**Kick-off: gasoline-electric VTOL survey drone, 3.8 m span**

Our mapping customers work from field edges without runways, and multicopters do not cover enough ground for them. They need a fixed-wing survey drone that takes off and lands vertically and cruises on petrol. We plan 100 a year. It is a premium product, but its tooling must pay back at that volume.

**Flight**
- Span 3.8 m, take-off mass at most 55 kg. Fuel and payload together should get 20 kg of that.
- Three hours at about 100 km/h with 5 kg of payload.
- At least 5 minutes of hover in each flight.
- Flight and landing loads of 3 g.
- The lift supply is 51.8 V nominal, our house standard.

**Payload**
- Up to 15 kg on short flights, in a clear space of 450 x 200 x 150 mm.
- The usual load is our mapping camera: 1.1 kg, 12 V, body 130 x 120 x 100 mm, four M4 threads on a 90 mm square, and a lens 72 mm across that looks straight down.
- The aircraft must balance with every payload from the camera to 15 kg.

**Field use**
- Two people carry it in a van. No section may be longer than 2.2 m, and the wings must come off without tools.
- The belly, and anything that hangs from it, stays at least 250 mm above the ground.
- The crew must be able to make the rotors and the engine dead from outside the rotors' discs, with all hatches shut.
- Petrol and its vapour must be kept away from the flight batteries.
- It works in light rain and stands in strong sun.

**Our shop**
We are a small airframe workshop. We have nobody to lay up fibre laminate, and 100 a year does not pay for steel moulds.

The designer's answer:

Positions are in mm: X from the centreline, Y aft from the nose, Z up from the ground.

**What sizes the aircraft**

- Hover: 55 kg on four rotors is 135 N each.
- Cruise: at an assumed lift-to-drag ratio of 8, drag is 67 N. At 28 m/s and 65 % propeller efficiency that is 2.9 kW at the shaft.
- 3 g in flight: each half of the wing lifts 809 N.
- 3 g landing: 1,620 N on the legs.

**1. Separate drives for hover and cruise**

Batteries turn four fixed lift rotors; petrol turns a pusher.

- Tilting rotors lose. A 31 x 10 inch lift propeller at 5,500 rpm advances at only 0.254 x 92 = 23 m/s, so it cannot pull at 28 m/s without variable pitch.
- Hovering on a generator loses too. Hover takes about 8.9 kW of electricity, and the engine gives 10 N m x 890 rad/s = 8.9 kW at most, before losses.

Three hours of cruise at 0.6 kg/kWh burn 5.2 kg. The tank holds 12 L, or 9 kg.

**2. Lift rotors as large as the layout allows**

A disc 787 across needs 1.44 kW of ideal power at 135 N. At a figure of merit of 0.72 that is 2.0 kW, or 4.8 N m at 4,000 rpm. The motors are rated at 5 N m and peak at 9, and drive directly on two ball bearings each.

With the booms at X = 724, the rear discs pass the 610 mm pusher's arc by about 36 mm. A 34 inch lift propeller would touch it.

Four 7S 12 Ah packs form two series pairs in parallel: 51.8 V and 24 Ah. Hover takes about 171 A, against four 120 A controllers and a 200 A fuse in each pair.

**3. The booms also carry the tail**

A single tail boom would run through the pusher's disc. A tractor engine would put propeller and exhaust ahead of the camera. So the engine sits behind the pod, and an inverted V with a flat top joins the two rotor booms.

Each boom is a formed shell round a box of 1 mm 7075 strips and plywood webs. The upper strip is weakest beside the wiring connector, where 21.7 mm of width remains: 135 N x 0.643 m / 35.7 mm / 21.7 mm² = 112 MPa, or about 210 MPa at peak motor torque.

**4. Skins give shape, tubes carry load**

Without laminate, the shells are vacuum-formed ABS: 2 mm on the pod, 1.5 on the booms, 1 on wing and tail. They cannot be the spar. The root moment is 0.85 x 809 N x 0.744 m = 512 N m. Over 50 mm of depth and 300 mm of 1 mm skin that is 34 MPa, close to ABS's yield before any buckling.

Bought carbon tubes take the bending. The 35 x 29 joiner sees 230 MPa, and about 280 beside its locking hole. Plywood ribs and stringers hold the skins to shape.

**5. Wings that lock by hand**

Each wing slides on the joiner and two root pins. Two thumb screws lock the pins, and a third locks the joiner. A blind connector at the root floats 1 mm each way on rubber, so its contacts do not act as a third pin. Booms are bolted. The tail ties both booms, and so both wings, together, and must come off before the wings. Cross bolts there would need tools, so a thumb screw on each boom holds it: the screw threads into a block bonded inside the boom's tube and draws that tube tight against the tail's. Its head stays about 35 below the rear rotor's blades.

**6. Batteries as movable ballast**

Payload sits at Y = 600, well ahead of the rotors' centre at 1059. Fixed packs lose: 15 kg there pulls the balance point forward by 15/55 x 459 = 125 mm.

The 6.8 kg of packs ride in a cradle with two stations, Y = 345 for payloads up to 5 kg and 843 above that. The move returns 62 mm. With fuel aboard, the balance point stays between about 990 and 1090. The tank at Y = 1124 changes it little as it empties.

**7. Petrol behind a wall**

The polyethylene tank lies in a drained bay. A gasketed bulkhead closes the frame between this bay and the packs and bus bars. The frame ends at the body's sides, where the hollow wing fairings would leave a way round it, so 10 mm of closed-cell foam, cut to the skin, plugs each fairing there. Beside the frame alone it would leave a gap up to 23 high over the frame's shoulder, so an arm of the foam laps the frame's edge and runs inboard to X = 100, past the point where frame and skin meet. Filling, emptying and venting are all done through the belly.

**8. Legs and stops**

Two bows of 30 x 12 mm 7075 bar make four legs. An even landing bends their full section to about 160 MPa. With the balance point at Y = 990 the front bow takes 66 %. Beside its screw holes that is up to 532 N x 0.29 m / 562 mm³ = 275 MPa.

The arming plug, engine switch and master switch stand in a well under the nose, about 260 mm outside the nearest lift disc.

**9. Control surfaces**

At 110 km/h an aileron needs about 573 Pa x 0.724 m x (0.086 m)² x 0.5 = 1.5 N m. Its servo is rated at 2.5 and peaks at 4. Arm and horn are both 30 mm long, so that torque reaches the hinge unchanged. The ruddervators need less and use the same servo.

**How the pieces are made**

- Formed ABS, routed and painted: pod halves, hatches, and the skins of wing, tail and booms. Each can leave a simple one-sided tool.
- ABS profile, cut and slotted: ailerons and ruddervators.
- Laser-cut plywood, sealed: frames, ribs, floor, trays, webs and stringers. Slots and tenons locate several of them.
- Sintered PA12: wing tips, tail top and sockets, saddles, hatch ledges and battery cradle. These have hollows or double curves, and 100 a year justifies no mould.
- Aluminium: sawn tube, laser-cut plate, turned pins and knobs, bent legs, and silencers welded from tube and plate.
- Rotational moulding: the tank, a closed hollow body that needs only a cheap tool.
- Bought: engine with 180 W generator, lift motors, controllers, propellers, servos, carbon tubes, packs and avionics.

**Cables and hoses**

- Lift power runs from packs through fuses, arming plug, current monitor and covered bus bars, then through root and boom connectors to the controllers.
- Phase leads leave each boom through its underside and loop up to the motor.
- Generator and backup battery feed a fused 12 V board for servos, engine and camera.
- Fuel runs from tank to header tank, pump and injector. Tail leads run inside the booms.

**Assembly and service**

1. Bond floor, frames, rails, cross tubes and fairing plugs. Strap in the tank, fit the firewall, and close the pod halves round them.
2. Screw the legs on from below.
3. Thread the ribs on the spars with the servos already screwed in, then close the wing and tail skins.
4. Build and close the booms, then add controllers and motors.
5. Fit the bulkhead, the trays wired on the bench, and the engine.
6. Slide on the wings, bolt on the booms, plug in the tail leads, slide on the tail and lock it with its two thumb screws.
7. Load packs and payload, shut the hatches, fit the propellers, and insert the arming plug last.

Packs lift out with their cradle for charging. Covers under wing and tail open the servo bays.

**Check against the brief**

- Span 3.8 m: met.
- 20 kg for fuel and payload within 55 kg: missed. The budget was 36.1 kg with camera and no fuel; the estimate is 40.5. Fuel and payload share about 15.6 kg. Formed shells with separate stiffeners cost this weight. The empty aircraft must lose 4.4 kg and whatever the changes below add; whether bought-in laminate shells save that, and at what price, has to be worked out.
- 15 kg payload: not shown. By the estimate it leaves about 0.6 kg of fuel at 55 kg, some 20 minutes of cruise, and the changes below may use that up. It depends on the 4.4 kg above.
- Three hours with 5 kg: a full tank brings the estimate to 53.4 kg, and 5.2 kg of fuel should do. To be tested.
- 5 minutes of hover: missed. The packs should do: 80 % of 24 Ah at 171 A gives 6.7. To be tested. At 55 kg evenly loaded motors have only 4 % of rated torque in hand. With the balance point at Y = 990 the front pair needs 5.2 N m, over its rating of 5 but under its peak of 9. That load misses the five minutes on rated torque, so stronger lift motors are needed; neither their rating nor their weight is settled.
- 51.8 V: met.
- 3 g in flight and landing: on four feet the leg bars' 275 MPa stays below 7075-T6's yield of about 500; a landing on fewer must be worked out. The spar tubes' margin isn't shown: the joiner's 280 MPa leaves out the peak at its hole's edge, and the maker's strength for the drilled tube is needed. Bonded joints and plywood must be proof-loaded.
- Payload space: met at both cradle stations, with at least 490 x 230 x 165 mm clear. At the front one, a long payload goes in before the cradle.
- Camera: met, with an 84 mm port for its lens.
- Balance: not settled. The 990 to 1090 holds with the payload's weight at Y = 600 and the cradle at the right station, but must be recalculated with the changed masses, against the neutral point and the front motors' rating. The wrong station shifts it by 62 mm or more; a station sensor that blocks take-off must be added. Missed for 15 kg spread evenly over 450 mm: ahead of the aft cradle its middle lies no further back than about Y = 534, which pulls the balance point to about 975. Such a payload needs its weight towards the rear. Evenly spread, with rotors at Y = 320 and 1798, it asks 4.8 x 2 x (1798 - 975) / 1478 = 5.3 N m of the front pair. The stronger lift motors must be rated for that, and the ruddervators' trim in cruise checked.
- Sections under 2.2 m: met. The boom is longest at 1.94 m, with its propellers off. For two carriers, even the whole empty aircraft, at an estimated 39.4 kg, is under 20 kg each.
- Wings off without tools: met. The tail must come off first, so it too is held by thumb screws, two beside the wings' six, and its plugs part by hand.
- 250 mm under the belly: met. The arming plug and vent pipe are lowest at 319. The pusher's tip, which the brief does not cover, passes 190 above the ground.
- Stops outside the discs: missed. They stand clear of the discs, but the crew must reach them from ahead of the nose, between front discs that lie 660 apart. A stop button at each wing tip, about 700 clear of the discs, must open a latching contactor in the lift supply and cut the ignition. No single fault in the buttons' leads may trip either in flight, and contacts for them at the wing root and room for the contactor must be found.
- Petrol away from flight batteries: missed. The bulkhead is gasketed, and foam plugs close the wing fairings beside its frame and over its shoulders; the seal must be tested. But the autopilot, 12 V board, ignition unit and part of the lift leads lie on the tank's side of the wall. A vapour-tight cover, drained and vented through the belly, must part tank, pump and fuel hoses from them; tank and trays lie only 14 apart, so its fit is still to be shown.
- Rain and sun: white paint, and tape round the rear hatch and across both ends of the front one; to be tested. The front hatch's side seams have no tape in the model yet and need it.
- Cost: not costed. No steel mould is needed. Whether the tooling pays back at 100 a year must be worked out before release.

**Open points**

The model below has none of the changes still called for above. Release waits for all of them, and for the tests.

design.py (build123d, millimetres) builds the pieces and their assembly, and ends with product, the parts list, where each made piece names the folder of its shop programs. Its other words: joins: how the copies of a body hold; cables: drawn only; order: each copy with the way it comes from, and how far; show: about six seconds of the product at work; carries: the load of its use; yearly: how many are made in a year; spec: the ratings, loads, sizes and flows of such a product; tools: tool points with their payload; balances: it walks, flies, swims or balances. Part 1 of 5:

FILE: design.py
"""Gasoline-electric VTOL survey aircraft. X runs toward the left wing, Y aft from the nose, Z up from the ground."""
import math
from functools import cache

from build123d import *


BOND, HALF_SEAM = 0.15, 0.09  # glue line, and what each half shell gives to the one between them
COAT = 0.12  # paint between a shell and what is screwed onto it
PLY, FRAME_PLY, THICK_PLY = 3, 4, 6
SIDES = (1, -1)  # left and right, or upper and lower
CLEAR = {2: 2.4, 3: 3.4, 4: 4.5, 5: 5.5, 6: 6.6}  # clearance holes, ISO 273 medium

POD_WALL = 2
POD_ROWS = [  # station, half width, top, chine, belly
    (0, 12, 429, 417, 405), (30, 57, 477, 422, 386), (100, 125, 547, 436, 358), (220, 178, 613, 459, 336),
    (400, 202, 644, 483, 326), (620, 205, 626, 509, 326), (850, 205, 598, 531, 326), (1050, 203, 595, 535, 326),
    (1250, 190, 586, 523, 326), (1420, 154, 575, 506, 328), (1560, 104, 570, 495, 384)]
POD_LENGTH, NOSE_Z = POD_ROWS[-1][0], POD_ROWS[0][3]
DECK_SHAPE, BELLY_SHAPE = (0.58, 0.22), (0.74, 0.12)  # fullness, lean at the chine
KEEL_DRAFT = 0.05
SEAM = 0.8
HATCH_FRONT, HATCH_REAR, HATCH_RAKE, HATCH_CORNERS = 155, 780, 31, (30, 5)
SILL_Z, SILL_RISE, SILL_WIDTH, SILL_SPAN = 480, 7, 22, (30, 600)
LID_Y, LID_SIZE, LID_CORNER, LID_SCREWS, LID_SIDE_SCREW = 1252, (250, 334), 25, (1100, 1404), (101, 1241)  # the rear hatch
LATCH_Y, LATCH_STUDS, KEEPER_STUD = 458, (-22, -10), 12
PUCK_Y, AERIAL_Y, HATCH_KNOB_Y, NOSE_SCREW_Y, VENT_AT = 841, 1058, 434, 119, (98, 800)
AERIAL_STUD, AERIAL_SEAT, AERIAL_BASE, SPOT_DEPTH = 10, 17, 14, 0.8
LIP, LIP_REACH, TAPE, TAPE_REACH, LIP_FOOT_Z = 2.4, 10, 1.2, 4.5, 552  # ledge and sealing tape under the seams of both hatches

# Inside the pod
FLOOR_Z, FLOOR_HALF, KEEL_X = 365, 104, 80
UNDER_FLOOR = FLOOR_Z - PLY
RAIL_Z, RAIL_X, RAIL_WIDTH, TRAY_SCREW_X, TRAY_HALF = 526, 115, 30, 107, 114
RAIL_TENONS, AFT_KEEL_X, KEEL_TENON, MORTISE_PLAY = ((117, 127), (56, 72)), 45, (412, 436), 0.2
TRAY_Z = RAIL_Z + PLY
POWER_TRAY, AVIONICS_TRAY, ENGINE_TRAY = (97, 257), (1114, 1206), (1302, 1394)
TRAY_SCREWS = (1124, 1196, 1312, 1384)
POWER_HALF, STANDOFF, STANDOFFS_AT = 105, 60, ((32, 170), (95, 250))
POWER_Z = FLOOR_Z + STANDOFF + PLY
T_NUT_HOLE = 5.5
BAY_Y, BAY_PLATE, BAY_SCREWS = 600, (230, 290), (190, 260)  # payload bay 500 x 270 x 165, behind the packs or ahead of them
CAMERA_Y, CAMERA_SCREWS, LENS_PORT = BAY_Y, 90, 84
PACK, PACK_PAD = (190, 68, 64), 2
# The packs' cradle stands at the front station with up to 5 kg of payload, and at the aft one with more. With any fuel the balance point
# then lies between y = 990 and 1090 (1040 as drawn): near the rotors' centre at 1059, and a tenth of the chord or more ahead of the neutral point.
CRADLE_Y, CRADLE_SCREWS, CRADLE_BASE, CRADLE_WALL, CRADLE_POSTS = (345, 843), (130, 156), 4, 2.5, 100
PACK_Y, PACK_Z = [CRADLE_Y[0] - s * (PACK[1] + PACK_PAD) / 2 for s in SIDES], FLOOR_Z + CRADLE_BASE
STRAP, STRAP_WIDTH, STRAP_WAY = 1.2, 25, 1.5
TANK, TANK_Y, TANK_CORNER, TANK_WALL, TANK_STRAPS = (262, 366, 147), 1124, 28, 3, (1090, 1195)  # 12 L
TANK_SILL, TANK_PAD, CHOCK_X, CHOCK_TENON = 4, (160, 70, 10), 27.5, (1312, 1332)
FAIRING_PLUG, FAIRING_ARM = (186, 500, 10), (100, 540)  # inner edge, foot and depth of the foam in each wing fairing; edge and foot of its arm
BULKHEAD_HALF, BULKHEAD_TOP, BULKHEAD_LIFT, BULKHEAD_SCREWS_AT, CRADLE_LEDGE = 153, 535, 12, ((144, 410), (144, 495), (50, 527)), (200, 12)
FILLER_Y, FILLER_HOLE = 1260, 25
COUPLING_AT, COUPLING_PORT, VENT_PIPE_AT, VENT_PIPE, DRAIN_AT, DRAIN = (52, 1345), 22, (52, 1378), (6, 4), (20, 1215), 6.5
BAR, BAR_PITCH, BAR_STUD, BUS_Y, BUS_BASE, BUS_WALL, BUS_HEIGHT = (80, 20, 3), 26, 28, 216, (116, 50, 8), 2, 36
BAR_Y, BAR_Z = [BUS_Y - s * BAR_PITCH / 2 for s in SIDES], POWER_Z + BUS_BASE[2]  # armed plus, minus
WELL, WELL_Y, WELL_WALL, ARMING_SOCKET, ARMING_EARS, SWITCH_X, SWITCH_HOLE = (138, 36), 210, 3, (50, 24, 40), 66, 55, 20
BOARD, BOARD_AT, BOARD_HOLES, BOARD_LIFT = (72, 88, 1.6), (64, 1160), (64, 80), 8
UNITS = {  # size, and where it stands
    "radio": ((40, 60, 18), (-48, 1160, TRAY_Z)), "receiver": ((24, 44, 12), (-86, 1160, TRAY_Z)),
    "controller": ((62, 62, 20), (0, 1348, TRAY_Z)), "ignition": ((42, 62, 20), (-62, 1348, TRAY_Z)),
    "regulator": ((46, 62, 18), (62, 1348, TRAY_Z)), "pump": ((40, 62, 36), (0, 1351, FLOOR_Z)),
    "header": ((46, 62, 66), (-58, 1351, FLOOR_Z)), "backup": ((40, 62, 38), (0, 142, POWER_Z)),
    "left fuse": ((26, 56, 24), (58, 142, POWER_Z)), "right fuse": ((26, 56, 24), (-58, 142, POWER_Z)),
    "monitor": ((24, 40, 22), (-90, 142, POWER_Z)), "airspeed": ((22, 24, 12), (90, 142, POWER_Z))}
EAR, EAR_THICK = 6, 2
AUTOPILOT, AUTOPILOT_Y, DAMPER = (44, 84, 24), 1160, 4
DIPOLE, DIPOLE_AT = (12, 90, 1.5), (-158, 485)
BOARD_PLUGS = {"generator": (0, 37), "backup": (-17, 37), "engine": (17, 37), "autopilot": (-31, 0), "left": (13, -37), "right": (-13, -37), "payload": (31, -14)}
WAY_X, POWER_WAY_Z, SIGNAL_WAY_Z, WAY_HOLE = 170, 482, 510, 22
PAD_DEPTH = 9
GROMMETS, GROMMET_HOLE = ((0, 548), (74, 495), (-74, 495), (0, 425)), 18
BELLY_STRIP, BELLY_STRIP_Y = (24, 138, 1), (475, 860, 1008, 1150)

LEG_Y, LEG_BAR, LEG_SLOPE, LEG_BEND = (769, 1414), (30, 12, 3), 61, 130
LEG_PAD, LEG_SCREW_X = (108, 30, 8), 36
LEG_Z, LEG_KNEE, LEG_END_Z = UNDER_FLOOR - LEG_PAD[2] - LEG_BAR[1] / 2, 152, 8
FOOT_X = LEG_KNEE + (LEG_Z - LEG_END_Z) / math.tan(math.radians(LEG_SLOPE))
LEG_SLOTS, LEG_FAIRINGS = (230, 188), (156, 116)  # across the belly

# Wing
WING_Z = 535
ROOT_X, ROOT_NOSE, ROOT_CHORD = 240, 866, 440
TIP_X, TIP_NOSE, TIP_CHORD = 1815, 956, 314
WING_THICK, WING_CAMBER = 0.13, 0.03
FOIL_STEPS = (0, 0.06, 0.13, 0.22, 0.33, 0.45, 0.57, 0.69, 0.8, 0.9, 1)
EDGE, STUB_BLEND = 1.5, 4  # radii of the trailing edges and of the fillet under the root fairing
SKIN, ROOT_GAP, TONGUE, PRINT_WALL = 1, 0.4, 15, 1.2
STUB_ROWS = [  # x, nose, chord, depth over the root's, radius of the trailing edge, sweep of the nose
    (70, 690, 720, 1.28, 9, 35), (130, 735, 640, 1.24, 7.5, 40), (185, 790, 555, 1.15, 6, 55), (215, 842, 476, 1.07, 5, 55),
    (ROOT_X, ROOT_NOSE - 1, ROOT_CHORD + 2, 1, 4, 25)]
WINGLET_ROWS = [(0, 0, 0, 0, TIP_CHORD, 1), (28, 1, 8, 4, 309, 0.9), (54, 8, 30, 24, 286, 0.68),
                (71, 26, 56, 78, 226, 0.5), (80, 53, 72, 165, 132, 0.55), (84, 80, 78, 262, 28, 1.1)]  # out, up, cant, setback, chord, share of thickness
SPAR_Y, SPAR_Z, JOINER, JOINER_HALF = 1050, 546, (35, 29), 650
SLEEVE = (38.1, 35.3)  # 1.5 inch telescoping tube
INNER_SPAR_END, OUTER_SPAR, OUTER_SPAR_START, BUSH_LENGTH = 1090, (25, 22), 950, 20
PIN_Y, PIN_Z, PIN_D, PIN_BAR, PIN_SPAN, CROSS_TUBE = (944, 1218), 543, 11.75, 12, (200, 306), (16, 12)
PIN_TAIL, CLOCKING_PIN = 10, (3, 24)
KNOB_X, KNOB_HEAD, KNOB_STEM, KNOB_THREAD, KNOB_RELIEF, KNOB_LENGTHS = 215, (19, 9), 9, 13, 2, (33, 17.5)
COLLAR = (46, 20)
LOCK_BLOCK, LOCK_SEAT = (24, 12), 27
ROOT_PLUG, ROOT_PLUG_Y, ROOT_CONTACTS = (48, 24, 30), 992, (22, 12)
CONTACT, FLOAT, PLUG_MOUNT = (6, 14), 1, 4  # pins of the blind connectors, their side play and their rubber mounts
RIB_X = (244, 300, 482, 660, 905, 1081, 1290, 1590)
STRINGERS = [(0.15, 1), (0.26, 1), (0.47, 1), (0.58, 1), (0.69, 1), (0.26, -1), (0.66, -1)]  # share of the chord, upper or lower skin
STRINGER, STRINGER_DEPTHS, STRINGER_TAPER = 2, (8, 5), (1200, 1280)
REAR_WINDOWS = (0.51, 0.74), (0.51, 0.62)  # of the ribs, inboard and at the aileron, in shares of the chord
NOSE_TUBE, TAIL_NOSE_TUBE, NOSE_TUBE_END = (8, 6), (5, 3), 1798  # they back the seams of the leading edges
COMPASS, COMPASS_X = (20, 20, 8), 250  # along the aileron's hinge
FRAME_Y = (237, LEG_Y[0] + 17 + BOND, PIN_Y[0] - 10 - BOND, PIN_Y[1] + 10 + BOND, LEG_Y[1] + 17 + BOND)
LEG_RIB_Y = [y - 17 - BOND for y in LEG_Y]
FIREWALL, FIREWALL_LAP = 9, 35

# Control surfaces: nose radius, hinge to trailing edge, half length, outer hinges
AILERON, RUDDERVATOR = (11, 75, 362, 300), (8.5, 65, 280, 240)
AILERON_X, AILERON_Z, AILERON_UP, THROW = 1449, 542, 35, 25
PROFILE_WALL, WIRE, WIRE_WAY, LUG, HINGE_RIB, SERVO_RIB, HINGE_SLOT, SLOT_BACK, COVE = 1, 3, 4, 4.5, 2, 3, 4.2, 6, 6
ARM, ROD, ARM_THICK, BALL_WIDTH, ARM_SLOT = 30, 85, 4, 7, (8, 44)
SERVO, SERVO_HOLES, SERVO_SEAT, SERVO_MID = (40, 20, 38), (48, 10), -15, -ROD - 10  # standard servo case
SERVO_RIB_X, WEB_GAP, TAIL_RIB_X = SERVO_SEAT - SERVO_RIB / 2, 1.5, 125
SERVO_BAY, SERVO_BAY_Y, COVER, COVER_SCREW_X, WING_COVER, TAIL_COVER = (68, 66), SERVO_MID + 2, (98, 76), 43, 1, 1.5

# Booms
BOOM_X, BOOM_Z, BOOM_WALL, BOOM_HALF, BOOM_FLAT = 724, 495, 1.5, 20, 23
BOOM_NOSE, BOOM_END = 210, 2053
BOOM_ROWS = [  # station, half width, half height, half of the flat top
    (280, 45, BOOM_HALF, BOOM_FLAT), (350, 45, BOOM_HALF, BOOM_FLAT), (450, 36, BOOM_HALF, BOOM_FLAT), (1668, 36, BOOM_HALF, BOOM_FLAT),
    (1768, 45, BOOM_HALF, BOOM_FLAT), (1838, 45, BOOM_HALF, BOOM_FLAT), (1930, 31, BOOM_HALF, 11), (2010, 19.1, 19.1, 0.2), (BOOM_END, 19.1, 19.1, 0.2)]
BOOM_TOP, BOOM_BOTTOM = BOOM_Z + BOOM_HALF, BOOM_Z - BOOM_HALF
BOOM_INSIDE = BOOM_HALF - BOOM_WALL - BOND
BOOM_SCREWS, BOOM_SCREW_SEAT, POST_SEAT, HARD_POINT = (977, 1190), 562, 532, 12
BOOM_PLUG, BOOM_PLUG_Y, BOOM_PLUG_Z = (24, 36, 35), 945, BOOM_TOP + 2
CAP, CAP_FRONT, BOOM_POST, PHASE_HOLE = 1, 284, (12, 7), 22
ESC, ESC_Y, ESC_WINDOW, ESC_FLANGE, ESC_SCREWS = (30, 72, 20), (500, 1618), (31, 80), (36, 108, 2), 98
SADDLE_SPAN = (825, 1040, 1285)
BOOM_WEB, BOOM_WEB_X, BOOM_STRIP, BOOM_STRIP_X = 1.5, 22, (12, 1), 33.25
STRINGER_SPANS = [(RIB_X[1] + THICK_PLY / 2, BOOM_X - HARD_POINT / 2), (BOOM_X + HARD_POINT / 2, RIB_X[7] + PLY / 2)]
SPIGOT, SPIGOT_BONDED, SPIGOT_FREE, TAIL_KNOB_Y = (34.93, 31.73), 213, 100, BOOM_END + 14  # 1.375 inch tube
LEAD_IN, TAIL_PLUG = (0.8, 3), (18, 22)
TAIL_KNOB, SPIGOT_NUT = (8, 17), (16, 12, 5)  # stem and thread; width, length and height of the foot over the tube's axis

# Lift rotors: x, y, angle of the blades, sense seen from above
MOTOR_Y, MOTOR_D, MOTOR_HEIGHT, MOTOR_SCREWS, MOTOR_PLATE = (320, 1798), 110, 54, 32, (46, 68, 4)
MOTOR_PAD = (44, 44, 3)
ROTORS = {"front left": (BOOM_X, MOTOR_Y[0], 82, -1), "front right": (-BOOM_X, MOTOR_Y[0], 76, 1),
          "rear left": (BOOM_X, MOTOR_Y[1], -39, 1), "rear right": (-BOOM_X, MOTOR_Y[1], -30, -1)}
LIFT_PROP, LIFT_HUB, LIFT_BOLTS, PILOT, PROP_WASHER = (787, 254), (40, 12), 23, 10, 3  # 31 x 10 inch

# Tail
TAIL_NOSE, TAIL_CHORD, TAIL_THICK, TAIL_TOP_Z, TAIL_TOP_HALF = 2328, 280, 0.115, 901, 142
SLEEVE_END, TAIL_ROOT, TAIL_PANEL = 2310, 40, 640
TAIL_SPAR, TAIL_SPAR_AT, TAIL_TONGUE_END, TAIL_TOP_WEBS = (16, 14), 70, -RUDDERVATOR[0] - 6, (-128, -45)
TAIL_SLOPE = math.degrees(math.atan2(TAIL_TOP_Z - BOOM_Z, BOOM_X - TAIL_TOP_HALF))

# Engine, measured from the middle of the firewall's outer face
ENGINE_Z, ENGINE_BOLTS, ISOLATOR, MOUNT_THICK = 495, 80, (25, 20), 6
CYLINDER_Y, INTAKE_Y, THROTTLE_Z, THROTTLE_TURN, HUB_Y = 114, 90, 108, 80, 200
THROTTLE_SEAT, THROTTLE_SCREWS = 33, (-19.5, 8.5)
EXHAUST_X, EXHAUST_Z, EXHAUST_BOLTS, EXHAUST_FLANGE, GASKET = 64, 34, 56, 4, 1
PORT_Z = EXHAUST_Z - GASKET
PIPE, PIPE_SPAN, NECK_LENGTH, CAN, CAN_SPAN, CAN_Z, CAN_END, CAN_PORT = (22, 19), (78.5, 192), 14.5, (40, 37), (92, 182), 64, 2, 22.25
BAFFLE = (36.6, 64, 1.5)
PUSHER, PUSHER_HUB, PUSHER_BOLTS, PUSHER_ANGLE = (610, 305), (48, 22), 29, 44  # 24 x 12 inch

ON_BASE = (Align.CENTER, Align.CENTER, Align.MIN)
HANGING = (Align.CENTER, Align.CENTER, Align.MAX)


# ---------------------------------------------------------------- lines of the airframe

def between(rows, at):
    """The row at a station, on smooth curves that never overshoot the given rows."""
    rates = [[(v - u) / (b[0] - a[0]) for u, v in zip(a, b)] for a, b in zip(rows, rows[1:])]
    slopes = [rates[0], *([2 * p * q / (p + q) if p * q > 0 else 0 for p, q in zip(a, b)] for a, b in zip(rates, rates[1:])), rates[-1]]
    k = max([0, *(i for i, row in enumerate(rows[:-1]) if row[0] <= at)])
    h = rows[k + 1][0] - rows[k][0]
    t = (at - rows[k][0]) / h
    return [(1 + 2 * t) * (1 - t) ** 2 * a + t * (1 - t) ** 2 * h * p + t * t * (3 - 2 * t) * b + t * t * (t - 1) * h * q
            for a, b, p, q in zip(rows[k], rows[k + 1], slopes[k], slopes[k + 1])]


def pod_line(y, t, upper=True):
    """A point (x, z) of the deck or the belly at a station; t runs from 0 on the centre line to 1 at the chine."""
    _, half, top, chine, belly = between(POD_ROWS, y)
    keel, (full, lean) = (top, DECK_SHAPE) if upper else (belly, BELLY_SHAPE)
    start, end = Vector(0, keel), Vector(half, chine)
    corner = Vector(half - lean * abs(keel - chine), keel - math.copysign(KEEL_DRAFT * half, keel - chine))
    first, second = start + (corner - start) * full, end + (corner - end) * full
    return start * (1 - t) ** 3 + first * 3 * t * (1 - t) ** 2 + second * 3 * t * t * (1 - t) + end * t ** 3


def pod_point(y, t, upper=True, inset=0.0, reach=0.0):
    """The same point so far inside the skin, for a plate that reaches so far fore and aft of the station."""
    point = pod_line(y, t, upper)
    along = (pod_line(y, t + 0.001, upper) - point).normalized()
    out = Vector(1, 0) if t == 1 else (Vector(0, 1) if t == 0 else Vector(-along.Y, along.X)) * (1 if upper else -1)
    slope = (pod_line(y + 0.1, t, upper) - point).dot(out) / 0.1
    return point - out * (inset * math.hypot(1, slope) + reach * abs(slope))


def pod_outline(y, inset=0.0, reach=0.0):
    quarters = [[pod_point(y, k / 6, upper, inset, reach) for k in range(7)] for upper in (True, False)]
    return Wire([Edge.make_spline([Vector(s * p.X, p.Y) for p in points], parameters=list(range(7))) for points in quarters for s in SIDES])


def station(y):
    return Plane.XZ.offset(-y)


def rib_plane(x, y=0.0, z=0.0):
    return Plane((x, y, z), x_dir=(0, 1, 0), z_dir=(1, 0, 0))


def aft(x, y, z):
    return Plane((x, y, z), x_dir=(1, 0, 0), z_dir=(0, 1, 0))


@cache
def pod_body(inset=0.0, start=0.0, end=POD_LENGTH, count=36):
    """The pod, or a length of it, as one solid."""
    stations = [start + (end - start) * (0.25 * k / count + 0.75 * math.sin(k / count * math.pi / 2) ** 2) for k in range(count + 1)]
    return Solid.make_loft([station(y) * pod_outline(y, inset) for y in stations])


def pod_room():
    return pod_body(POD_WALL, -0.5, POD_LENGTH + 3)


def on_deck(y, x=None, z=None, inset=0.0, upper=True):
    """The point of the deck, or of the belly, at a station that has this x, or this z."""
    low, high = 0.0, 1.0
    for _ in range(24):
        middle = (low + high) / 2
        point = pod_point(y, middle, upper, inset)
        low, high = (middle, high) if (point.X < x if z is None else point.Y > z) else (low, middle)
    return Vector(point.X, y, point.Y)


def seat(y, x=0):
    """A flat spot on the deck."""
    return Pos(x, y, round(on_deck(y, x).Z - SPOT_DEPTH, 1))


def foil_point(chord, thick, camber, side, step, edge=EDGE):
    """A point of a four-digit aerofoil; step is the root of its share of the chord."""
    u = step * step
    half = 5 * thick * (0.2969 * step - 0.126 * u - 0.3516 * u ** 2 + 0.2843 * u ** 3 - 0.1036 * u ** 4)
    return Vector(u * (chord - edge), (4 * camber * u * (1 - u) + side * half) * chord + side * edge * u ** 3)


def foil_wire(upper, lower):
    """Two faces from nose to tail, closed by a round trailing edge."""
    faces = [Edge.make_spline(points, parameters=list(FOIL_STEPS)) for points in (upper, lower)]
    tail = (upper[-1] + lower[-1]) / 2 + Vector((upper[-1].Y - lower[-1].Y) / 2, 0)
    return Wire([*faces, Edge.make_three_point_arc(upper[-1], tail, lower[-1])])


def foil(chord, thick, camber=0.0, inset=0.0, edge=EDGE):
    """A closed aerofoil with its nose at the origin, so far inside the skin."""
    faces = []
    for side in SIDES:
        points = [Vector(inset, 0)]
        for step in FOIL_STEPS[1:-1]:
            point = foil_point(chord, thick, camber, side, step, edge)
            way = (foil_point(chord, thick, camber, side, step + 0.001, edge) - point).normalized()
            points.append(point + Vector(way.Y, -way.X) * side * inset)
        faces.append(points + [Vector(chord - edge, side * max(edge - inset, 0.3))])
    return foil_wire(*faces)


def wing_at(x):
    """Nose and chord of the wing."""
    share = (x - ROOT_X) / (TIP_X - ROOT_X)
    return ROOT_NOSE + (TIP_NOSE - ROOT_NOSE) * share, ROOT_CHORD + (TIP_CHORD - ROOT_CHORD) * share


def wing_height(x, y, side):
    nose, chord = wing_at(x)
    return WING_Z + foil_point(chord, WING_THICK, WING_CAMBER, side, math.sqrt((y - nose) / (chord - EDGE))).Y


def wing_outline(x, inset=0.0):
    nose, chord = wing_at(x)
    return Pos(nose, WING_Z) * foil(chord, WING_THICK, WING_CAMBER, inset)


def wing_body(inset=0.0, start=ROOT_X + ROOT_GAP, end=TIP_X):
    return Solid.make_loft([rib_plane(x) * wing_outline(x, inset) for x in (start, end)], ruled=True)


def stub_outline(row, inset=0.0):
    _, nose, chord, depth, edge, sweep_angle = row
    ratio, lost = ROOT_CHORD / chord, inset / math.cos(math.radians(sweep_angle)) - inset
    return Pos(nose + lost, WING_Z) * foil(chord - 1.3 * lost, WING_THICK * depth * ratio, WING_CAMBER * ratio, inset, edge)


@cache
def pod_half(inset=0.0):
    """The left half of the pod with the fairing that leads to the wing's root, or the room inside it."""
    body = pod_room() if inset else pod_body()
    stub = Solid.make_loft([rib_plane(row[0]) * stub_outline(row, inset) for row in STUB_ROWS])
    underside = prism(window(0, 300, 835, 1500), 400, 544)
    with BuildPart() as blend:
        add(body & underside)
        add(stub & underside)
        fillet(blend.edges(Select.NEW), STUB_BLEND + inset)
    with BuildPart() as half:
        add(body + stub - underside)
        add(blend.part)
        split(bisect_by=Plane.YZ)
        if inset:
            add(Solid.make_loft([rib_plane(ROOT_X + past) * stub_outline(STUB_ROWS[-1], inset + 0.05 * past) for past in (0, 6)], ruled=True))
    return half.part


def boom_section(y, half, height, flat):
    """The upper half of a boom's outline: a flat top between two quarter ellipses."""
    bow = 0.55
    flanks = [Edge.make_bezier((s * flat, y, height), (s * (flat + bow * (half - flat)), y, height), (s * half, y, bow * height), (s * half, y, 0)) for s in SIDES]
    return Wire([*flanks, Edge.make_line((flat, y, height), (-flat, y, height)), Edge.make_line((half, y, 0), (-half, y, 0))])


@cache
def boom_body(inset=0.0, past=0.0):
    """The upper half of a boom as one solid."""
    rows = [(y + past * (y == BOOM_END), half - inset, height - inset, flat) for y, half, height, flat in BOOM_ROWS]
    turns = [math.radians(a) for a in range(6, 91, 12)]
    shoulder = rows[0][0]
    with BuildPart() as boom:
        add(Solid.make_loft([boom_section(shoulder - (shoulder - BOOM_NOSE - inset) * math.cos(a), *(v * math.sin(a) for v in rows[0][1:])) for a in turns]))
        for a, b in zip(rows, rows[1:]):
            count = 1 if a[1:] == b[1:] else 8
            add(Solid.make_loft([boom_section(*between(rows, a[0] + (b[0] - a[0]) * k / count)) for k in range(count + 1)], ruled=count == 1))
    return boom.part


def tail_outline(inset=0.0):
    """The tail's aerofoil about the ruddervator's hinge."""
    return Pos(RUDDERVATOR[1] - TAIL_CHORD, 0) * foil(TAIL_CHORD, TAIL_THICK, 0, inset)


def tail_body(start, end, inset=0.0):
    return Solid.make_loft([rib_plane(x) * tail_outline(inset) for x in (start, end)], ruled=True)


def wing_face(along, y, side=-1):
    """The height of the wing's skin over the aileron's hinge."""
    point = (AILERON_HINGE * Pos(along, y, 0)).position
    return wing_height(point.X, point.Y, side) - AILERON_Z


def tail_face(y, side=-1):
    """The height of the tail's skin over the ruddervator's hinge."""
    return foil_point(TAIL_CHORD, TAIL_THICK, 0, side, math.sqrt((TAIL_CHORD - RUDDERVATOR[1] + y) / (TAIL_CHORD - EDGE))).Y


def square_to(height, x, y):
    """A place on a skin of that height, with Z square to it."""
    point, across, along = (Vector(x + i, y + j, height(x + i, y + j)) for i, j in ((0, 0), (1, 0), (0, 1)))
    return Plane(point, x_dir=across - point, z_dir=(across - point).cross(along - point)).location


def latch_place():
    """On the seam of the hatch: Y up the skin, Z out of it."""
    z = SILL_Z + (LATCH_Y - HATCH_FRONT) * math.tan(math.radians(SILL_RISE))
    point = on_deck(LATCH_Y, z=z)
    along = on_deck(LATCH_Y + 1, z=z + math.tan(math.radians(SILL_RISE))) - point
    return Plane(point, x_dir=along, z_dir=along.cross(on_deck(LATCH_Y, z=z + 1) - on_deck(LATCH_Y, z=z - 1))).location


def both(place, across="y"):
    """A place on the left and its twin on the right, for a piece that is symmetric across that axis of its own."""
    plane = Plane(place) if isinstance(place, Location) else place
    origin, x_dir, z_dir = (Vector(-v.X, v.Y, v.Z) for v in (plane.origin, plane.x_dir, plane.z_dir))
    return [plane.location, Plane(origin, -x_dir if across == "x" else x_dir, -z_dir if across == "z" else z_dir).location]


def pairs(places, across="y"):
    """Left, right, left, right: odd copies are on the left."""
    return [twin for place in places for twin in both(place, across)]


def mirrored(points):
    return [(s * x, y) for x, y in points for s in SIDES]


def corners(width, length, x=0, y=0):
    return [(x + i * width / 2, y + j * length / 2) for j in (-1, 1) for i in SIDES]


SILL = Pos(0, HATCH_FRONT, SILL_Z) * Rot(SILL_RISE, 0, 0)
LATCH = latch_place()
SWEEP = math.degrees(math.atan2(sum(wing_at(TIP_X)) - sum(wing_at(ROOT_X)), TIP_X - ROOT_X))
DROOP = math.degrees(math.atan2(AILERON_Z - WING_Z, AILERON[1]))
AILERON_HINGE = Pos(AILERON_X, sum(wing_at(AILERON_X)) - AILERON[1], AILERON_Z) * Rot(0, 0, SWEEP)
TAIL_HINGE_Y = TAIL_NOSE + TAIL_CHORD - RUDDERVATOR[1]
TAIL_FOOT = Pos(BOOM_X, TAIL_HINGE_Y, BOOM_Z) * Rot(0, TAIL_SLOPE, 0)
TAIL_HINGE = TAIL_FOOT * Pos(-TAIL_ROOT - TAIL_PANEL / 2, 0, 0)
TAIL_SPAR_Y = TAIL_NOSE + TAIL_SPAR_AT - TAIL_HINGE_Y
WING_BAY = AILERON_HINGE * square_to(wing_face, 0, SERVO_BAY_Y)
TAIL_BAY = TAIL_HINGE * square_to(lambda _, y: tail_face(y), 0, SERVO_BAY_Y)
LID_SIDE = square_to(lambda x, y: on_deck(y, x).Z, *LID_SIDE_SCREW)
NOSE_SCREW = Plane(on_deck(NOSE_SCREW_Y, 0), x_dir=(1, 0, 0), z_dir=Vector(1, 0, 0).cross(on_deck(NOSE_SCREW_Y + 1, 0) - on_deck(NOSE_SCREW_Y - 1, 0))).location
BOOM_PLUG_SEAT = square_to(lambda _, y: wing_height(BOOM_X, BOOM_PLUG_Y + y, -1) + SKIN + BOND - BOOM_PLUG_Z, 0, 0)
COMPASS_AT = AILERON_HINGE * Pos(COMPASS_X, -AILERON[0] - WEB_GAP - PLY - BOND - COMPASS[1] / 2, 0)
BULKHEAD_Y = FRAME_Y[2] - FRAME_PLY / 2 - GASKET
ENGINE = Pos(0, POD_LENGTH, ENGINE_Z)
FLIP = Rot(180, 0, 0)


# ---------------------------------------------------------------- features that many pieces share

def plate(sketch, thickness):
    """A flat piece about its middle plane."""
    with BuildPart() as part:
        extrude(sketch, thickness / 2, dir=(0, 0, 1), both=True)
    return part.part


def tube(size, length, holes=(), hole=CLEAR[5], lead_in=()):
    """A tube from z = 0, with cross holes along Y; lead_in is the corner that a chamfer takes off."""
    with BuildPart() as part:
        with BuildSketch():
            Circle(size[0] / 2)
            Circle(size[1] / 2, mode=Mode.SUBTRACT)
        extrude(amount=length)
        if lead_in:
            add(turned(*lead_in), mode=Mode.SUBTRACT)
        for z in holes:
            with Locations((0, 0, z)):
                Cylinder(hole / 2, 2 * size[0], rotation=(90, 0, 0), mode=Mode.SUBTRACT)
    return part.part


def turned(*outline):
    """A body of revolution about Z through (radius, z) corners."""
    with BuildPart() as part:
        with BuildSketch(Plane.XZ):
            Polygon(*outline, align=None)
        revolve(axis=Axis.Z)
    return part.part


def circles(diameter, points):
    with BuildSketch() as sketch:
        with Locations(*points):
            Circle(diameter / 2)
    return sketch.sketch


def window(x0, x1, y0, y1, radius=0.0):
    with BuildSketch() as sketch:
        with Locations(((x0 + x1) / 2, (y0 + y1) / 2)):
            Rectangle(abs(x1 - x0), abs(y1 - y0))
        if radius:
            fillet(sketch.vertices(), radius)
    return sketch.sketch


def opening(size, x=0.0, y=0.0, radius=0.0, play=0.0):
    return window(x - size[0] / 2 - play, x + size[0] / 2 + play, y - size[1] / 2 - play, y + size[1] / 2 + play, radius)


def prism(sketch, start, end, plane=Plane.XY):
    """A sketch laid on a plane and drawn out between two heights."""
    with BuildPart() as part:
        extrude(plane.offset(start) * sketch, end - start, dir=plane.z_dir)
    return part.part


# ---------------------------------------------------------------- pod shells

def hatch_outline(play=0.0):
    """The front hatch seen from the side."""
    height, rear = 250, HATCH_REAR + play
    rake, rise = math.tan(math.radians(HATCH_RAKE)), math.tan(math.radians(SILL_RISE))
    front, sill = HATCH_FRONT - play / 2, SILL_Z - play
    with BuildSketch() as outline:
        Polygon((front, sill), (rear, sill + (rear - front) * rise), (rear, sill + height), (front - height * rake, sill + height), align=None)
        fillet(outline.vertices().sort_by(Axis.Y)[1], HATCH_CORNERS[1] + play)
        fillet(outline.vertices().sort_by(Axis.Y)[0], HATCH_CORNERS[0] + play)
    return outline.sketch


def lid_room(play=0.0):
    return prism(opening(LID_SIZE, 0, LID_Y, LID_CORNER + play, play), RAIL_Z, RAIL_Z + 100)


def root_openings():
    """Where the joiner, the root pins and the plug pass a wing's root."""
    with BuildSketch() as holes:
        add(circles(SLEEVE[0] + 2 * BOND, [(SPAR_Y, SPAR_Z)]))
        add(circles(CROSS_TUBE[0] + 2 * BOND, [(y, PIN_Z) for y in PIN_Y]))
        add(opening(ROOT_PLUG, ROOT_PLUG_Y, SPAR_Z, 4, BOND))
    return holes.sketch


def leg_slots():
    with BuildSketch() as slots:
        add([opening((length, LEG_BAR[0] + 3), 0, y, 3.5) for y, length in zip(LEG_Y, LEG_SLOTS)])
    return slots.sketch


def spot_hole(diameter, spot):
    return turned((0, -8), (diameter / 2, -8), (diameter / 2, 0), (spot / 2, 0), (spot / 2, 6), (0, 6))


@cache
def pod_shell():
    with BuildPart() as shell:
        add(pod_half())
        split(bisect_by=Plane.YZ.offset(HALF_SEAM))
        add(pod_half(POD_WALL), mode=Mode.SUBTRACT)
        add(prism(hatch_outline(SEAM), -10, ROOT_X, Plane.YZ), mode=Mode.SUBTRACT)
        add(lid_room(SEAM), mode=Mode.SUBTRACT)
        add(prism(circles(KNOB_STEM + 1, [(KNOB_X, y) for y in (*PIN_Y, SPAR_Y)]), SPAR_Z, SPAR_Z + 60), mode=Mode.SUBTRACT)
        for y in (PUCK_Y, AERIAL_Y):
            add(seat(y) * spot_hole(AERIAL_STUD + 0.5, AERIAL_SEAT + 1), mode=Mode.SUBTRACT)
        add(prism(leg_slots(), 0, FLOOR_Z + 20), mode=Mode.SUBTRACT)
        add(prism(circles(LENS_PORT, [(0, CAMERA_Y)]), 0, FLOOR_Z), mode=Mode.SUBTRACT)  # camera port
        add(prism(opening(WELL, 0, WELL_Y, 6), 0, FLOOR_Z), mode=Mode.SUBTRACT)  # switch well
        add(prism(circles(DRAIN, [DRAIN_AT]), 0, FLOOR_Z), mode=Mode.SUBTRACT)  # drain of the tank bay
    return shell.part


def pod_side(side):
    with BuildPart() as shell:
        add(pod_shell() if side > 0 else pod_shell().mirror(Plane.YZ))
        add(both(LATCH, "x")[side < 0] * prism(circles(3.2, [(0, y) for y in LATCH_STUDS]), -8, 2), mode=Mode.SUBTRACT)
        if side > 0:
            add(seat(VENT_AT[1], VENT_AT[0]) * spot_hole(6.5, 10), mode=Mode.SUBTRACT)
            for diameter, at in ((COUPLING_PORT, COUPLING_AT), (DRAIN, VENT_PIPE_AT)):  # fuelling point and tank vent
                add(prism(circles(diameter, [at]), 0, FLOOR_Z), mode=Mode.SUBTRACT)
    return shell.part


def make_pod_left():
    return pod_side(1)


def make_pod_right():
    return pod_side(-1)


def make_hatch():
    with BuildPart() as hatch:
        add(pod_body())
        add(prism(hatch_outline(), -ROOT_X, ROOT_X, Plane.YZ), mode=Mode.INTERSECT)
        add(pod_room(), mode=Mode.SUBTRACT)
        add(seat(HATCH_KNOB_Y) * spot_hole(6.5, 13), mode=Mode.SUBTRACT)
        with Locations(NOSE_SCREW):
            Hole(CLEAR[4] / 2, 2 * POD_WALL)
        for place in both(LATCH, "x"):
            add(place * prism(circles(3.2, [(0, KEEPER_STUD)]), -8, 2), mode=Mode.SUBTRACT)
    return hatch.part


def make_rear_hatch():
    with BuildPart() as lid:
        add(pod_half())
        add(lid_room(), mode=Mode.INTERSECT)
        add(pod_half(POD_WALL), mode=Mode.SUBTRACT)
        mirror(about=Plane.YZ)
        for y in LID_SCREWS:
            add(seat(y) * spot_hole(CLEAR[4], 9), mode=Mode.SUBTRACT)
        with Locations(*both(LID_SIDE)):
            Hole(CLEAR[4] / 2, 2 * POD_WALL)
    return lid.part


def front_seam(reach):
    return Pos(0, HATCH_FRONT, SILL_Z) * Rot(HATCH_RAKE, 0, 0) * prism(window(-ROOT_X, ROOT_X, -reach, reach), 10, 150)


def rear_seam(reach):
    return prism(window(-ROOT_X, ROOT_X, HATCH_REAR - reach, HATCH_REAR + reach), LIP_FOOT_Z, LIP_FOOT_Z + 100)


def lid_seam(reach):
    return lid_room(reach) - lid_room(-reach)


SEAM_SPANS = {front_seam: (85, 180, 10), rear_seam: (760, 800, 5), lid_seam: (1060, 1445, 16)}


def under_seam(seam, depth):
    """The pod about a seam, so far under the skin."""
    return pod_body(POD_WALL + depth, *SEAM_SPANS[seam])


def seam_lip(seam):
    """A ledge, bonded under the fixed skin, with a groove for the sealing tape."""
    with BuildPart() as lip:
        add(under_seam(seam, BOND))
        add(seam(LIP_REACH), mode=Mode.INTERSECT)
        add(under_seam(seam, BOND + LIP), mode=Mode.SUBTRACT)
        add(seam(TAPE_REACH) - under_seam(seam, BOND + TAPE), mode=Mode.SUBTRACT)
    return lip.part


def seam_tape(seam):
    """Sponge tape, as the shut hatch squeezes it."""
    with BuildPart() as tape:
        add(under_seam(seam, 0))
        add(seam(TAPE_REACH - 0.5), mode=Mode.INTERSECT)
        add(under_seam(seam, BOND + TAPE), mode=Mode.SUBTRACT)
    return tape.part


def make_front_lip():
    """A pad across its groove carries the insert for the hatch's screw."""
    with BuildPart() as lip:
        add(seam_lip(front_seam))
        add(NOSE_SCREW * prism(opening((24, 24), 0, -4, 4), -PAD_DEPTH, 0) & under_seam(front_seam, LIP - 0.5))
        add(NOSE_SCREW * prism(circles(9.5, [(0, 0)]), -PAD_DEPTH, -POD_WALL - 0.3))
        add(NOSE_SCREW * prism(circles(5, [(0, 0)]), -PAD_DEPTH, 0), mode=Mode.SUBTRACT)
    return lip.part


def make_rear_lip():
    return seam_lip(rear_seam)


def make_hatch_ledge():
    return seam_lip(lid_seam)


def make_switch_well():
    """The wall round the arming plug and both switches, under the nose and 260 clear of the nearest rotor disc"""
    with BuildPart() as well:
        add(prism(opening(WELL, 0, WELL_Y, 6 + WELL_WALL, WELL_WALL) - opening(WELL, 0, WELL_Y, 6), 0, UNDER_FLOOR))
        add(pod_body(POD_WALL + BOND, WELL_Y - 30, WELL_Y + 30, 8), mode=Mode.INTERSECT)
    return well.part


def make_belly_strip():
    """It laps the seam between the pod's halves."""
    return plate(opening(BELLY_STRIP, radius=2), BELLY_STRIP[2])


PROBE_BUSH = [(3.05, -6), (5, -6), (12, -1), (12, -0.1), (7, -0.1), (7, 13.5), (6.5, 14), (3.05, 14)]


def make_probe_bush():
    return turned(*PROBE_BUSH)


# ---------------------------------------------------------------- legs

UP_LEG = Vector(-math.cos(math.radians(LEG_SLOPE)), 0, math.sin(math.radians(LEG_SLOPE)))


def leg_screws(y=0):
    return [(s * LEG_SCREW_X, y) for s in SIDES]


def make_leg_bow():
    """Two legs in one piece. A landing at 3 g bends it to 160 MPa."""
    with BuildPart() as bow:
        with BuildLine(Plane.XZ):
            FilletPolyline((FOOT_X, LEG_END_Z), (LEG_KNEE, LEG_Z), (-LEG_KNEE, LEG_Z), (-FOOT_X, LEG_END_Z), radius=LEG_BEND)
        with BuildSketch(Plane((FOOT_X, 0, LEG_END_Z), x_dir=(0, 1, 0), z_dir=UP_LEG)):
            RectangleRounded(*LEG_BAR)
        sweep()
        with Locations(*leg_screws()):
            Hole(CLEAR[6] / 2)
    return bow.part


def leg_fairing(y, length):
    """Bonded under a bow, it closes the slot in the belly"""
    top = LEG_Z - LEG_BAR[1] / 2 - BOND
    outside, inside = (pod_body(inset, y - 20, y + 20, 5) for inset in (0, POD_WALL))
    with BuildPart() as fairing:
        add(prism(opening((length, LEG_BAR[0] - 0.6), 0, y, 3), 0, top) & outside)
        for x in (-LEG_SCREW_X, 0, LEG_SCREW_X):
            add(prism(opening((LEG_SCREW_X - 4, LEG_BAR[0] - 4), x, y, 3), 0, top) & inside, mode=Mode.SUBTRACT)
        add(prism(circles(11, leg_screws(y)), 0, top), mode=Mode.SUBTRACT)
    return fairing.part


def make_front_leg_fairing():
    return leg_fairing(LEG_Y[0], LEG_FAIRINGS[0])


def make_rear_leg_fairing():
    return leg_fairing(LEG_Y[1], LEG_FAIRINGS[1])


def make_foot():
    up_leg = Plane((0, 0, LEG_END_Z), x_dir=(0, 1, 0), z_dir=UP_LEG)
    with BuildPart() as foot:
        with Locations((5, 0)):
            Cylinder(23, 9, align=ON_BASE)
        fillet(foot.edges().sort_by(Axis.Z)[-1], 5)
        add(prism(opening(LEG_BAR, radius=4.5, play=1.7), -2, 16, up_leg))
        add(prism(opening(LEG_BAR, radius=3, play=BOND), -BOND, 30, up_leg), mode=Mode.SUBTRACT)
    return foot.part


# ---------------------------------------------------------------- wing and tail skins

def surface_cutout(surface, lower, beyond=0):
    """What is routed out of a skin for a control surface, its horn and its servo, about the hinge."""
    radius, chord, half, _ = surface
    with BuildSketch() as cut:
        add(window(-half - 3, half + 3 + beyond, -COVE, chord + 15, 3))
        if lower:
            add(window(-ARM_SLOT[0] / 2, ARM_SLOT[0] / 2, -radius - 2, 4, 3))
            add(opening(SERVO_BAY, 0, SERVO_BAY_Y, 4))
            add(circles(4, [(s * COVER_SCREW_X, SERVO_BAY_Y) for s in SIDES]))
    return cut.sketch


def cover_outline():
    with BuildSketch() as cover:
        RectangleRounded(*COVER, 8)
        add(opening(ARM_SLOT, 0, -ROD - SERVO_BAY_Y, 3.5), mode=Mode.SUBTRACT)
        add(circles(CLEAR[3], [(s * COVER_SCREW_X, 0) for s in SIDES]), mode=Mode.SUBTRACT)
    return cover.sketch


def make_wing_servo_cover():
    return plate(cover_outline(), WING_COVER)


def make_tail_servo_cover():
    with BuildPart() as cover:
        add(prism(Pos(0, SERVO_BAY_Y) * cover_outline(), -30, 0))
        add(tail_body(-COVER[0], COVER[0], -TAIL_COVER), mode=Mode.INTERSECT)
        add(tail_body(-COVER[0], COVER[0], -COAT), mode=Mode.SUBTRACT)
    return cover.part


def wing_cutouts(side):
    """All that is routed out of the left wing's upper or lower skin, in plan."""
    with BuildSketch() as cut:
        add(Pos(0, 0, -AILERON_Z) * AILERON_HINGE * surface_cutout(AILERON, side < 0, 15))
        add(circles(BOOM_POST[0] + 1, [(BOOM_X, y) for y in (BOOM_SCREWS[:1] if side > 0 else BOOM_SCREWS)]))
        if side < 0:
            add(opening(BOOM_PLUG, BOOM_X, BOOM_PLUG_Y, 4, FLOAT))
    return cut.sketch


@cache
def wing_skin(side):
    with BuildPart() as skin:
        add(wing_body())
        add(wing_body(SKIN, ROOT_X - 5, TIP_X + 5), mode=Mode.SUBTRACT)
        split(bisect_by=Plane.XY.offset(WING_Z + side * HALF_SEAM), keep=Keep.TOP if side > 0 else Keep.BOTTOM)
        add(prism(wing_cutouts(side), WING_Z - 60, WING_Z + 60), mode=Mode.SUBTRACT)
    return skin.part


def right_hand(left):
    with BuildPart() as part:
        mirror(left, about=Plane.YZ)
    return part.part


def make_left_upper_skin():
    return wing_skin(1)


def make_left_lower_skin():
    return wing_skin(-1)


def make_right_upper_skin():
    return right_hand(wing_skin(1))


def make_right_lower_skin():
    return right_hand(wing_skin(-1))


def foil_room(chord, thick, camber, wall=PRINT_WALL + 0.2):
    """The hollow of an aerofoil whose two edges stay solid."""
    upper, lower = ([foil_point(chord, thick, camber, side, 0.2 + 0.12 * k) - Vector(0, side * wall) for k in range(7)] for side in SIDES)
    return Wire([*(Edge.make_spline(points, parameters=list(range(7))) for points in (upper, lower)), *(Edge.make_line(upper[k], lower[k]) for k in (0, -1))])


def winglet_body(outline, stations):
    """The upturned tip, or the room inside it; stations count along the rows."""
    sections = []
    for at in stations:
        _, out, up, cant, setback, chord, share = between([(k, *row) for k, row in enumerate(WINGLET_ROWS)], at)
        turn = math.radians(cant)
        plane = Plane((TIP_X + BOND + out, TIP_NOSE + setback, WING_Z + up), x_dir=(0, 1, 0), z_dir=(math.cos(turn), 0, math.sin(turn)))
        sections.append(plane * outline(chord, WING_THICK * share, WING_CAMBER * share))
    return Solid.make_loft(sections)


def wire_way(start):
    """The hole through which a hinge wire goes in and comes out"""
    return prism(circles(WIRE_WAY, [(0, 0)]), start, start + 100, Plane.YZ)


@cache
def make_left_winglet():
    web_y = sum(wing_at(TIP_X)) - AILERON[1] - AILERON[0] - 8
    with BuildPart() as tip:
        loft([rib_plane(x) * Face(wing_outline(TIP_X, SKIN + 0.1)) for x in (TIP_X - TONGUE, TIP_X + BOND)], ruled=True)  # tongue
        split(bisect_by=station(web_y))
        add(winglet_body(foil, [k / 2 for k in range(11)]))
        add(winglet_body(foil_room, [0.06, *(k / 2 for k in range(1, 8))]), mode=Mode.SUBTRACT)
        add(prism(circles(OUTER_SPAR[0] + 2 * BOND, [(SPAR_Y, SPAR_Z)]), TIP_X - TONGUE, TIP_X + 4, Plane.YZ), mode=Mode.SUBTRACT)
        for y0, y1 in ((TIP_NOSE + 22, SPAR_Y - 16), (SPAR_Y + 16, web_y - 4)):
            add(prism(rib_window(TIP_X, y0, y1, 3), TIP_X - TONGUE, TIP_X + 4, Plane.YZ), mode=Mode.SUBTRACT)
        add(AILERON_HINGE * wire_way(AILERON[2]), mode=Mode.SUBTRACT)
    return tip.part


def make_right_winglet():
    return right_hand(make_left_winglet())


def tail_skin(side):
    with BuildPart() as skin:
        add(tail_body(-TAIL_PANEL / 2, TAIL_PANEL / 2))
        add(tail_body(-TAIL_PANEL / 2 - 10, TAIL_PANEL / 2 + 10, SKIN), mode=Mode.SUBTRACT)
        split(bisect_by=Plane.XY.offset(side * HALF_SEAM), keep=Keep.TOP if side > 0 else Keep.BOTTOM)
        add(prism(surface_cutout(RUDDERVATOR, side < 0), -30, 30), mode=Mode.SUBTRACT)
    return skin.part


def make_tail_outer_skin():
    return tail_skin(1)


def make_tail_inner_skin():
    return tail_skin(-1)


def tail_cell(inset, end):
    """The inside of the tail's aerofoil, as far aft as end."""
    with BuildSketch() as cell:
        add(Face(tail_outline(inset)))
        add(window(-TAIL_CHORD, end, -30, 30), mode=Mode.INTERSECT)
    return cell.sketch


def tail_tongue():
    """The end that is bonded into a tail panel, from z = 0, with ways for the spar and the servo lead"""
    with BuildSketch() as section:
        add(tail_cell(SKIN + BOND, TAIL_TONGUE_END))
        add(tail_ways(), mode=Mode.SUBTRACT)
    return prism(section.sketch, 0, TONGUE + BOND)


def tail_ways(wall=2):
    with BuildSketch() as ways:
        add(tail_cell(SKIN + wall, TAIL_TONGUE_END - wall))
        add(window(-TAIL_CHORD, RUDDERVATOR[1] - TAIL_CHORD + 8, -30, 30), mode=Mode.SUBTRACT)
        add(opening((TAIL_SPAR[0] + 2 * wall, 60), TAIL_SPAR_Y), mode=Mode.SUBTRACT)
        add(circles(TAIL_SPAR[0] + 2 * BOND, [(TAIL_SPAR_Y, 0)]))
    return ways.sketch

def make_tail_top():
    """The flat top with both bends."""
    end = TAIL_HINGE * Pos(-TAIL_PANEL / 2 - BOND, 0, 0)
    x, z = end.position.X, end.position.Z
    with BuildLine(station(TAIL_HINGE_Y)) as ridge:
        FilletPolyline((x, z), (TAIL_TOP_HALF, TAIL_TOP_Z), (-TAIL_TOP_HALF, TAIL_TOP_Z), (-x, z), radius=50)
    ends = both(end * rib_plane(0).location)
    with BuildSketch() as cells:
        add(tail_cell(PRINT_WALL, 50))
        with Locations(*[(y, 0) for y in TAIL_TOP_WEBS]):
            Rectangle(PRINT_WALL, 60, mode=Mode.SUBTRACT)
    with BuildPart() as top:
        sweep(ends[0] * Face(tail_outline()), ridge.wire())
        for cell in cells.faces():
            sweep(ends[0] * cell, ridge.wire(), mode=Mode.SUBTRACT)
        for place in ends:
            add(place * prism(tail_cell(PRINT_WALL / 2, 52) - tail_ways(), -2, 0))
            add(place * tail_tongue())
    return top.part


def make_tail_socket():
    """The spindle-shaped foot of a tail panel, with a spigot for the sleeve."""
    front, rear, radius = SLEEVE_END - TAIL_HINGE_Y, RUDDERVATOR[1] + 22, SLEEVE[0] / 2
    spigot, face = SLEEVE[1] / 2 - BOND, BOND - TAIL_ROOT
    joint = rib_plane(face).location * FLIP
    with BuildPart() as socket:
        with BuildSketch():
            with BuildLine():
                Polyline((0, rear), (0, front - 45), (spigot - 1, front - 45), (spigot, front - 44), (spigot, front), (radius, front), (radius, -20))
                Bezier((radius, -20), (radius, 40), (radius * 0.7, rear), (0, rear))
            make_face()
        revolve(axis=Axis.Y)
        add(tail_body(face, 0))
        add(joint * tail_tongue())
        add(prism(tail_cell(PRINT_WALL, 45), face + 2, -radius - 1, Plane.YZ), mode=Mode.SUBTRACT)
        add(joint * prism(tail_ways(), face, 0), mode=Mode.SUBTRACT)
        add(aft(0, 0, 0) * turned((0, front - 45), (spigot - 2, front - 45), (spigot - 2, front + 5), (radius - 1.6, front + 15), (radius - 1.6, -5),
                                  (radius - 3.5, 35), (radius - 9, 68), (0, rear - 5)), mode=Mode.SUBTRACT)
        add(wire_way(-TAIL_ROOT), mode=Mode.SUBTRACT)
    return socket.part


def wedge(surface, inset=0.0):
    """The outline of a control surface about its hinge: a round nose and two straight faces."""
    nose, length = surface[0] - inset, surface[1] - EDGE
    sine = (surface[0] - EDGE) / length
    tail = EDGE if not inset else 1.0
    length, touch = (nose - tail) / sine, Vector(sine, math.sqrt(1 - sine * sine))
    front, rear = touch * nose, Vector(length, 0) + touch * tail
    with BuildSketch() as outline:
        with BuildLine():
            Line(front, rear)
            Line((front.X, -front.Y), (rear.X, -rear.Y))
            ThreePointArc(front, (-nose, 0), (front.X, -front.Y))
            ThreePointArc(rear, (length + tail, 0), (rear.X, -rear.Y))
        make_face()
    return outline.sketch


def surface_section(surface):
    with BuildSketch() as cells:
        add(wedge(surface, PROFILE_WALL))
        Circle(WIRE / 2 + 1.2, mode=Mode.SUBTRACT)
        with Locations((0, 0), (surface[1] / 2, 0)):
            Rectangle(PROFILE_WALL, 3 * surface[0], mode=Mode.SUBTRACT)
    with BuildSketch() as section:
        add(wedge(surface))
        add(cells.sketch, mode=Mode.SUBTRACT)
        Circle(WIRE / 2 + 0.1, mode=Mode.SUBTRACT)
    return section.sketch


def surface_slots(surface):
    """Slots in the nose for the horn and three lugs. The middle lug locates the surface, and the outer two let it grow in the sun."""
    return (-surface[3], SERVO_RIB_X, 0, surface[3])


def control_surface(surface):
    radius, _, half, _ = surface
    with BuildPart() as part:
        extrude(Plane.YZ * surface_section(surface), half, both=True)
        with Locations(*[(x, SLOT_BACK, 0) for x in surface_slots(surface)]):
            Box(HINGE_SLOT, 3 * radius, 3 * radius, align=(Align.CENTER, Align.MAX, Align.CENTER), mode=Mode.SUBTRACT)
    return part.part


def make_aileron():
    return control_surface(AILERON)


def make_ruddervator():
    return control_surface(RUDDERVATOR)


def rib_window(x, y0, y1, margin=7):
    with BuildSketch() as hole:
        Polygon(*[(y, wing_height(x, y, side) - side * margin) for y, side in ((y0, -1), (y1, -1), (y1, 1), (y0, 1))], align=None)
        fillet(hole.vertices(), 3)
    return hole.sketch


# ---------------------------------------------------------------- booms

def boom_cutouts(side, shell=True):
    """The openings in a boom's upper or lower half, or in its cap, in plan."""
    with BuildSketch() as cut:
        add(circles(BOOM_POST[0] + 2 * BOND, [(0, y) for y in BOOM_SCREWS]))
        add(circles(CLEAR[4] if side > 0 else 9, [p for y in MOTOR_Y for p in corners(MOTOR_SCREWS, MOTOR_SCREWS, 0, y)]))
        if side > 0:
            add(opening(BOOM_PLUG, 0, BOOM_PLUG_Y, 4, BOND))
            if shell:
                add([opening(MOTOR_PAD, 0, y, 5, 0.5) for y in MOTOR_Y])
        else:  # phase leads, and the controllers with their screws
            add(circles(PHASE_HOLE, [(0, y) for y in MOTOR_Y]))
            for y in ESC_Y:
                add(opening(ESC_WINDOW, 0, y, 3))
                add(circles(CLEAR[3], [(0, y + s * ESC_SCREWS / 2) for s in SIDES]))
    return cut.sketch


def boom_shell(side):
    with BuildPart() as shell:
        add(boom_body())
        add(boom_body(BOOM_WALL, 5), mode=Mode.SUBTRACT)
        add(prism(boom_cutouts(side), 0, 2 * BOOM_HALF), mode=Mode.SUBTRACT)
        split(bisect_by=Plane.XY.offset(HALF_SEAM))
    return shell.part


def make_boom_top():
    return boom_shell(1)


def make_boom_bottom():
    return boom_shell(-1)


def saddle(start, end, pocket):
    """A length of the fairing between a boom and the wing's underside."""
    base, nose = BOOM_TOP, wing_at(BOOM_X - BOOM_FLAT)[0]
    with BuildPart() as part:
        with BuildSketch(Plane.YZ):
            with BuildLine():
                Polyline((nose - 3, WING_Z - 1), (SADDLE_SPAN[2], WING_Z - 1), (SADDLE_SPAN[2], base), (SADDLE_SPAN[0], base), (SADDLE_SPAN[0], base + 1))
                TangentArc((SADDLE_SPAN[0], base + 1), (nose - 3, WING_Z - 1), tangent=(1, 0.08))
            make_face()
            add(Face(wing_outline(BOOM_X - BOOM_FLAT, -0.1)), mode=Mode.SUBTRACT)
            add(window(start, end, BOOM_Z, WING_Z), mode=Mode.INTERSECT)
        extrude(amount=BOOM_FLAT + 1, both=True)
        add(prism(boom_cutouts(1), BOOM_Z, WING_Z), mode=Mode.SUBTRACT)
        for y0, y1 in pocket:
            add(prism(window(3 - BOOM_FLAT, BOOM_FLAT - 3, y0, y1, 6), BOOM_Z, WING_Z), mode=Mode.SUBTRACT)
    return part.part


def make_front_saddle():
    return saddle(SADDLE_SPAN[0], SADDLE_SPAN[1], [])


def make_rear_saddle():
    return saddle(SADDLE_SPAN[1] + BOND, SADDLE_SPAN[2], [(SADDLE_SPAN[1] + 15, BOOM_SCREWS[1] - 12), (BOOM_SCREWS[1] + 12, SADDLE_SPAN[2] - 4)])


SLEEVE_MOUTH = [(SLEEVE[1] / 2 + LEAD_IN[0], 0), (SLEEVE[1] / 2, LEAD_IN[1]), (SLEEVE[1] / 2, 0)]


def make_tail_sleeve():
    return tube(SLEEVE, SLEEVE_END - BOOM_END - ROOT_GAP, [TAIL_KNOB_Y - BOOM_END - ROOT_GAP], lead_in=SLEEVE_MOUTH)


def collar_outline():
    radius, half, bore = COLLAR[0] / 2, COLLAR[1] / 2, SLEEVE[0] / 2 + 0.1
    return [(bore, -half), (radius, -half), (radius, half - 1), (radius - 1, half), (bore + 0.5, half), (bore, half - 0.5)]


def make_sleeve_collar():
    with BuildPart() as collar:
        add(turned(*collar_outline()))
        Cylinder(CLEAR[5] / 2, 2 * COLLAR[0], rotation=(90, 0, 0), mode=Mode.SUBTRACT)
    return collar.part


def knob_outline(stem, thread=KNOB_THREAD):
    """A knurled thumb screw with an M5 tip, relieved below its shoulder."""
    head, top = KNOB_HEAD[0] / 2, stem + KNOB_HEAD[1]
    return [(0, -thread), (1.9, -thread), (2.5, 0.6 - thread), (2.5, -KNOB_RELIEF), (1.9, -KNOB_RELIEF), (1.9, 0),
            (KNOB_STEM / 2, 0), (KNOB_STEM / 2, stem - 4), (head, stem), (head, top), (0, top)]


def make_wing_knob():
    return turned(*knob_outline(KNOB_LENGTHS[0]))


def make_joiner_knob():
    return turned(*knob_outline(KNOB_LENGTHS[1]))


def make_tail_knob():
    return turned(*knob_outline(*TAIL_KNOB))


# ---------------------------------------------------------------- propellers, bought

BLADE_ROWS = [(0.04, 0.07), (0.12, 0.085), (0.22, 0.145), (0.34, 0.175), (0.5, 0.165), (0.68, 0.13), (0.84, 0.095), (0.95, 0.065), (1, 0.035)]  # station and chord, over the radius
